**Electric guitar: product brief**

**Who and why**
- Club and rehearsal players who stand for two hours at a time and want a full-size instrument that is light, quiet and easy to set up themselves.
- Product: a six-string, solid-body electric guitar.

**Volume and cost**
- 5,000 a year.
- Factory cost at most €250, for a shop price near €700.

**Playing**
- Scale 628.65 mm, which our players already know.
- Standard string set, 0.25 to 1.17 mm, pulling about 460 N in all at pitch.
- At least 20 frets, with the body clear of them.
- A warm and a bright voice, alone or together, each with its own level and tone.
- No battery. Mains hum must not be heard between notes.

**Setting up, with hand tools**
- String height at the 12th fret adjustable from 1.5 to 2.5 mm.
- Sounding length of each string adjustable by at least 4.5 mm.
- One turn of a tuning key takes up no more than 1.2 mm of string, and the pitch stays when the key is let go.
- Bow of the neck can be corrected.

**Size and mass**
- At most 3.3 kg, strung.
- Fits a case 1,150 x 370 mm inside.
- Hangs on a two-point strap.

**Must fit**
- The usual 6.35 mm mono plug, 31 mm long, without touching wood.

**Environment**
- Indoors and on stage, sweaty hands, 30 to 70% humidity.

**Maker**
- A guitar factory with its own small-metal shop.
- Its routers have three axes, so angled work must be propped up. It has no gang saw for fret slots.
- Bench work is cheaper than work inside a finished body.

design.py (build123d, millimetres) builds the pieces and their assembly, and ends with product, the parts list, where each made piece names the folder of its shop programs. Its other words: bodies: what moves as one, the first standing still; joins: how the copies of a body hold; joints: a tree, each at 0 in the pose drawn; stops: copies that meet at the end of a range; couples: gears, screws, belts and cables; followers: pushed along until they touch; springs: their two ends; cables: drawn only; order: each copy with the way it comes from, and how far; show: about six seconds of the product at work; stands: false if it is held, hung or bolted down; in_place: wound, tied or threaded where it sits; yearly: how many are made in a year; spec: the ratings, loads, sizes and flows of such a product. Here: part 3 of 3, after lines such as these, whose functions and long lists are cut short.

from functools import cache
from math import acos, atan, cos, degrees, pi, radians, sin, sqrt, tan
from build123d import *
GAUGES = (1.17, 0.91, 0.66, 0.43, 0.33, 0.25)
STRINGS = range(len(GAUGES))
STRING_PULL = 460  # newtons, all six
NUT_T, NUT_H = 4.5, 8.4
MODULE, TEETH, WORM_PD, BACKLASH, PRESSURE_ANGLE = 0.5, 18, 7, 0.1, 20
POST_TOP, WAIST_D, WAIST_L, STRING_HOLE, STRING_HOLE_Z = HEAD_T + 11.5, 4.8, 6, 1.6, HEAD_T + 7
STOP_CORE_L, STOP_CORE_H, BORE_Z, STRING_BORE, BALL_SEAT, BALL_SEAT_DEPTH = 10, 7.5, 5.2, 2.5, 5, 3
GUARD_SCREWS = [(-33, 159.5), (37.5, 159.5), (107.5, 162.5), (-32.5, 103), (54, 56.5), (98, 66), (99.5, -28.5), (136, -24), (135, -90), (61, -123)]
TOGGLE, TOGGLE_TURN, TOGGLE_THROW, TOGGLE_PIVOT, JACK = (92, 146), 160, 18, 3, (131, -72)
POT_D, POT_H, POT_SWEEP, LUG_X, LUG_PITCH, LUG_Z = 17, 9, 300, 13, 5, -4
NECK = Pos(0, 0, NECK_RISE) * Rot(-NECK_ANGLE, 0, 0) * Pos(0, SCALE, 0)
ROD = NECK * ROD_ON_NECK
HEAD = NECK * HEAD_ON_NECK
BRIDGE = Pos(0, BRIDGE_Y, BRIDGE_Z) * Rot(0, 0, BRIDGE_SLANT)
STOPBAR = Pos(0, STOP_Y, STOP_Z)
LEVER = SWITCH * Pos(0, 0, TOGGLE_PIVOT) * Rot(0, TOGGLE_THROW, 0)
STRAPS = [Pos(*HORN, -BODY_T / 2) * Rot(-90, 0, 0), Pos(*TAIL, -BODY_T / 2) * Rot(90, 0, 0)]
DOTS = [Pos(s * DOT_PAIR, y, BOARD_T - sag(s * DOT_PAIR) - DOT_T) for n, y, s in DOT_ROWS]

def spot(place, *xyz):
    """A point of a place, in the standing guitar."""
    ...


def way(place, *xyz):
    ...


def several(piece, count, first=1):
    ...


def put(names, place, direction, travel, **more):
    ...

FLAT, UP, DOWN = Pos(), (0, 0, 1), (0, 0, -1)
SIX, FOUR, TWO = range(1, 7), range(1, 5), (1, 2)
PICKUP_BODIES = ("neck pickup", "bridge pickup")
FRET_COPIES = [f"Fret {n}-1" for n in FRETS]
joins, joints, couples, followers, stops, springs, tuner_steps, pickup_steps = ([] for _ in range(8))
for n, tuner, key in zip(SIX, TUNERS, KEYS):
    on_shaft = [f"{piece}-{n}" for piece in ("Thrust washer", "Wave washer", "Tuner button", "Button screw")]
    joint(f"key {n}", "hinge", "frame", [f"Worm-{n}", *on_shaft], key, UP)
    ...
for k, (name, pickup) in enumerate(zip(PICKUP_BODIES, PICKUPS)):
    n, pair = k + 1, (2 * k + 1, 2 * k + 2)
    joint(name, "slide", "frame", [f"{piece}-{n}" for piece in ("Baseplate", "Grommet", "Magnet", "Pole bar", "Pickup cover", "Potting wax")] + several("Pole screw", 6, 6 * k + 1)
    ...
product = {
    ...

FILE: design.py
    "order": [
        {"put": ["Body-1"]},
        {"group": "rod", "steps": [{"put": ["Truss rod-1"]}, put("Rod anchor-1", ROD, (0, -1, 0), 20), {"put": ["Rod tape-1"], "in_place": "wound"},
                                   put("Rod washer-1", ROD, (0, 1, 0), 20), put("Rod nut-1", ROD, (0, 1, 0), 20)]},
        {"group": "board", "steps": [{"put": ["Fingerboard-1"]}, put(several("Dot", len(DOTS)), NECK, UP, 10), put(several("Side dot", len(DOTS)), NECK, (-1, 0, 0), 10), put(FRET_COPIES, NECK, UP, 10)]},
        {"group": "neck", "steps": [{"put": ["Neck-1"]}, put(several("Scarf pin", 2), NECK, DOWN, 10), put("Head-1", NECK, DOWN, 10), put("@rod", NECK, UP, 25),
                                    *[put(names, NECK, UP, 20) for names in ("Filler strip-1", several("Board pin", 2), "@board", "String nut-1")]]},
        put("@neck", NECK, UP, 40),  # neck and body are lacquered, and the frets levelled, once they are glued together
        put(several("Bushing", 4), FLAT, UP, 30),  # the second one's knurl pinches the ground wire's bared end against the wood
        *[put(f"{piece}-{n}", place, UP, 30) for n, place in zip(TWO, STRAPS) for piece in ("Felt washer", "Strap button", "Strap screw")],
        *tuner_steps, *[put(several(piece, 6), HEAD, UP, 25) for piece in ("Tuner washer", "Tuner bush")], put(several("Tuner screw", 6), HEAD, DOWN, 20),
        *pickup_steps, *[put(f"@{name}", FLAT, UP, 35) for name in PICKUP_BODIES], put(several("Neck ring screw", 4) + several("Bridge ring screw", 4), FLAT, UP, 25),
        {"group": "controls", "steps": [{"put": ["Pickguard-1"]}, put(several("Pot lock washer", 4) + ["Toggle lock washer-1", "Jack lock washer-1"], FLAT, DOWN, 10),
                                        *[put([f"Pot-{n}", f"Pot shaft-{n}"], FLAT, DOWN, 25) for n in FOUR],
                                        put(["Toggle-1", "Toggle lever-1"], FLAT, DOWN, 25), put("Jack-1", FLAT, DOWN, 15),
                                        *[put(several(f"Pot {part}", 4) + [f"Jack {part}-1"], FLAT, UP, 25) for part in ("washer", "nut")],
                                        *[{"put": [f"Toggle {part}-1"], "path": [way(FLAT, 0, 0, 5), way(LEVER, 0, 0, 15)]} for part in ("washer", "nut")],
                                        put(several("Capacitor", 2), FLAT, DOWN, 15), put("Toggle tip-1", LEVER, UP, 10)]},
        put("@controls", FLAT, UP, 40), *[put(names, FLAT, UP, 30) for names in (several("Guard screw", len(GUARD_SCREWS)), several("Knob", 4), several("Knob cap", 4), several("Bridge post", 2))],
        {"group": "bridge", "steps": [{"put": ["Bridge frame-1"]}, put(several("Saddle", 6), FLAT, UP, 15), put(several("Saddle screw", 6), BRIDGE, (0, 1, 0), 20), put(several("Clip", 6), FLAT, UP, 15)]},
        put("@bridge", FLAT, UP, 15), put(several("Stud", 2), FLAT, UP, 30), put("Stopbar-1", FLAT, (0, -1, 0), 20), put(several("Ball end", 6), FLAT, (0, -1, 0), 10),
        put("Rod cover-1", HEAD, UP, 10), put(several("Cover screw", 3), HEAD, UP, 20)],
    "show": [{"move": {f"key {n}": 720 for n in SIX}, "seconds": 2}, {"move": {"saddle screw 1": -1800, "saddle screw 3": 1800, "height screw 3": 1200}, "seconds": 1},
             {"move": {"selector": 2 * TOGGLE_THROW}, "seconds": 0.8}, {"move": {"knob 1": POT_SWEEP, "knob 2": 180, "knob 3": POT_SWEEP, "knob 4": 180}, "seconds": 1.6},
             {"move": {"selector": TOGGLE_THROW}, "seconds": 0.6}],
    "stands": False,
    "spec": {"size": [330, None, 1020], "grams": 3260,
             "work": [{"drive": "key 1", "by": "finger", "out": "post 1", "travel": 360 / TEETH, "newtons": STRING_PULL / len(STRINGS) * (WAIST_D + GAUGES[0]) / 2}],
             "loads": [{"on": "Stopbar-1", "newtons": STRING_PULL, "way": way(FLAT, 0, 1, 0.25), "at": spot(STOPBAR, 0, 0, BORE_Z)},
                       {"on": "Neck-1", "newtons": STRING_PULL, "way": way(NECK, 0, -1, 0), "at": spot(NECK, 0, 0, NUT_H)}]},
}
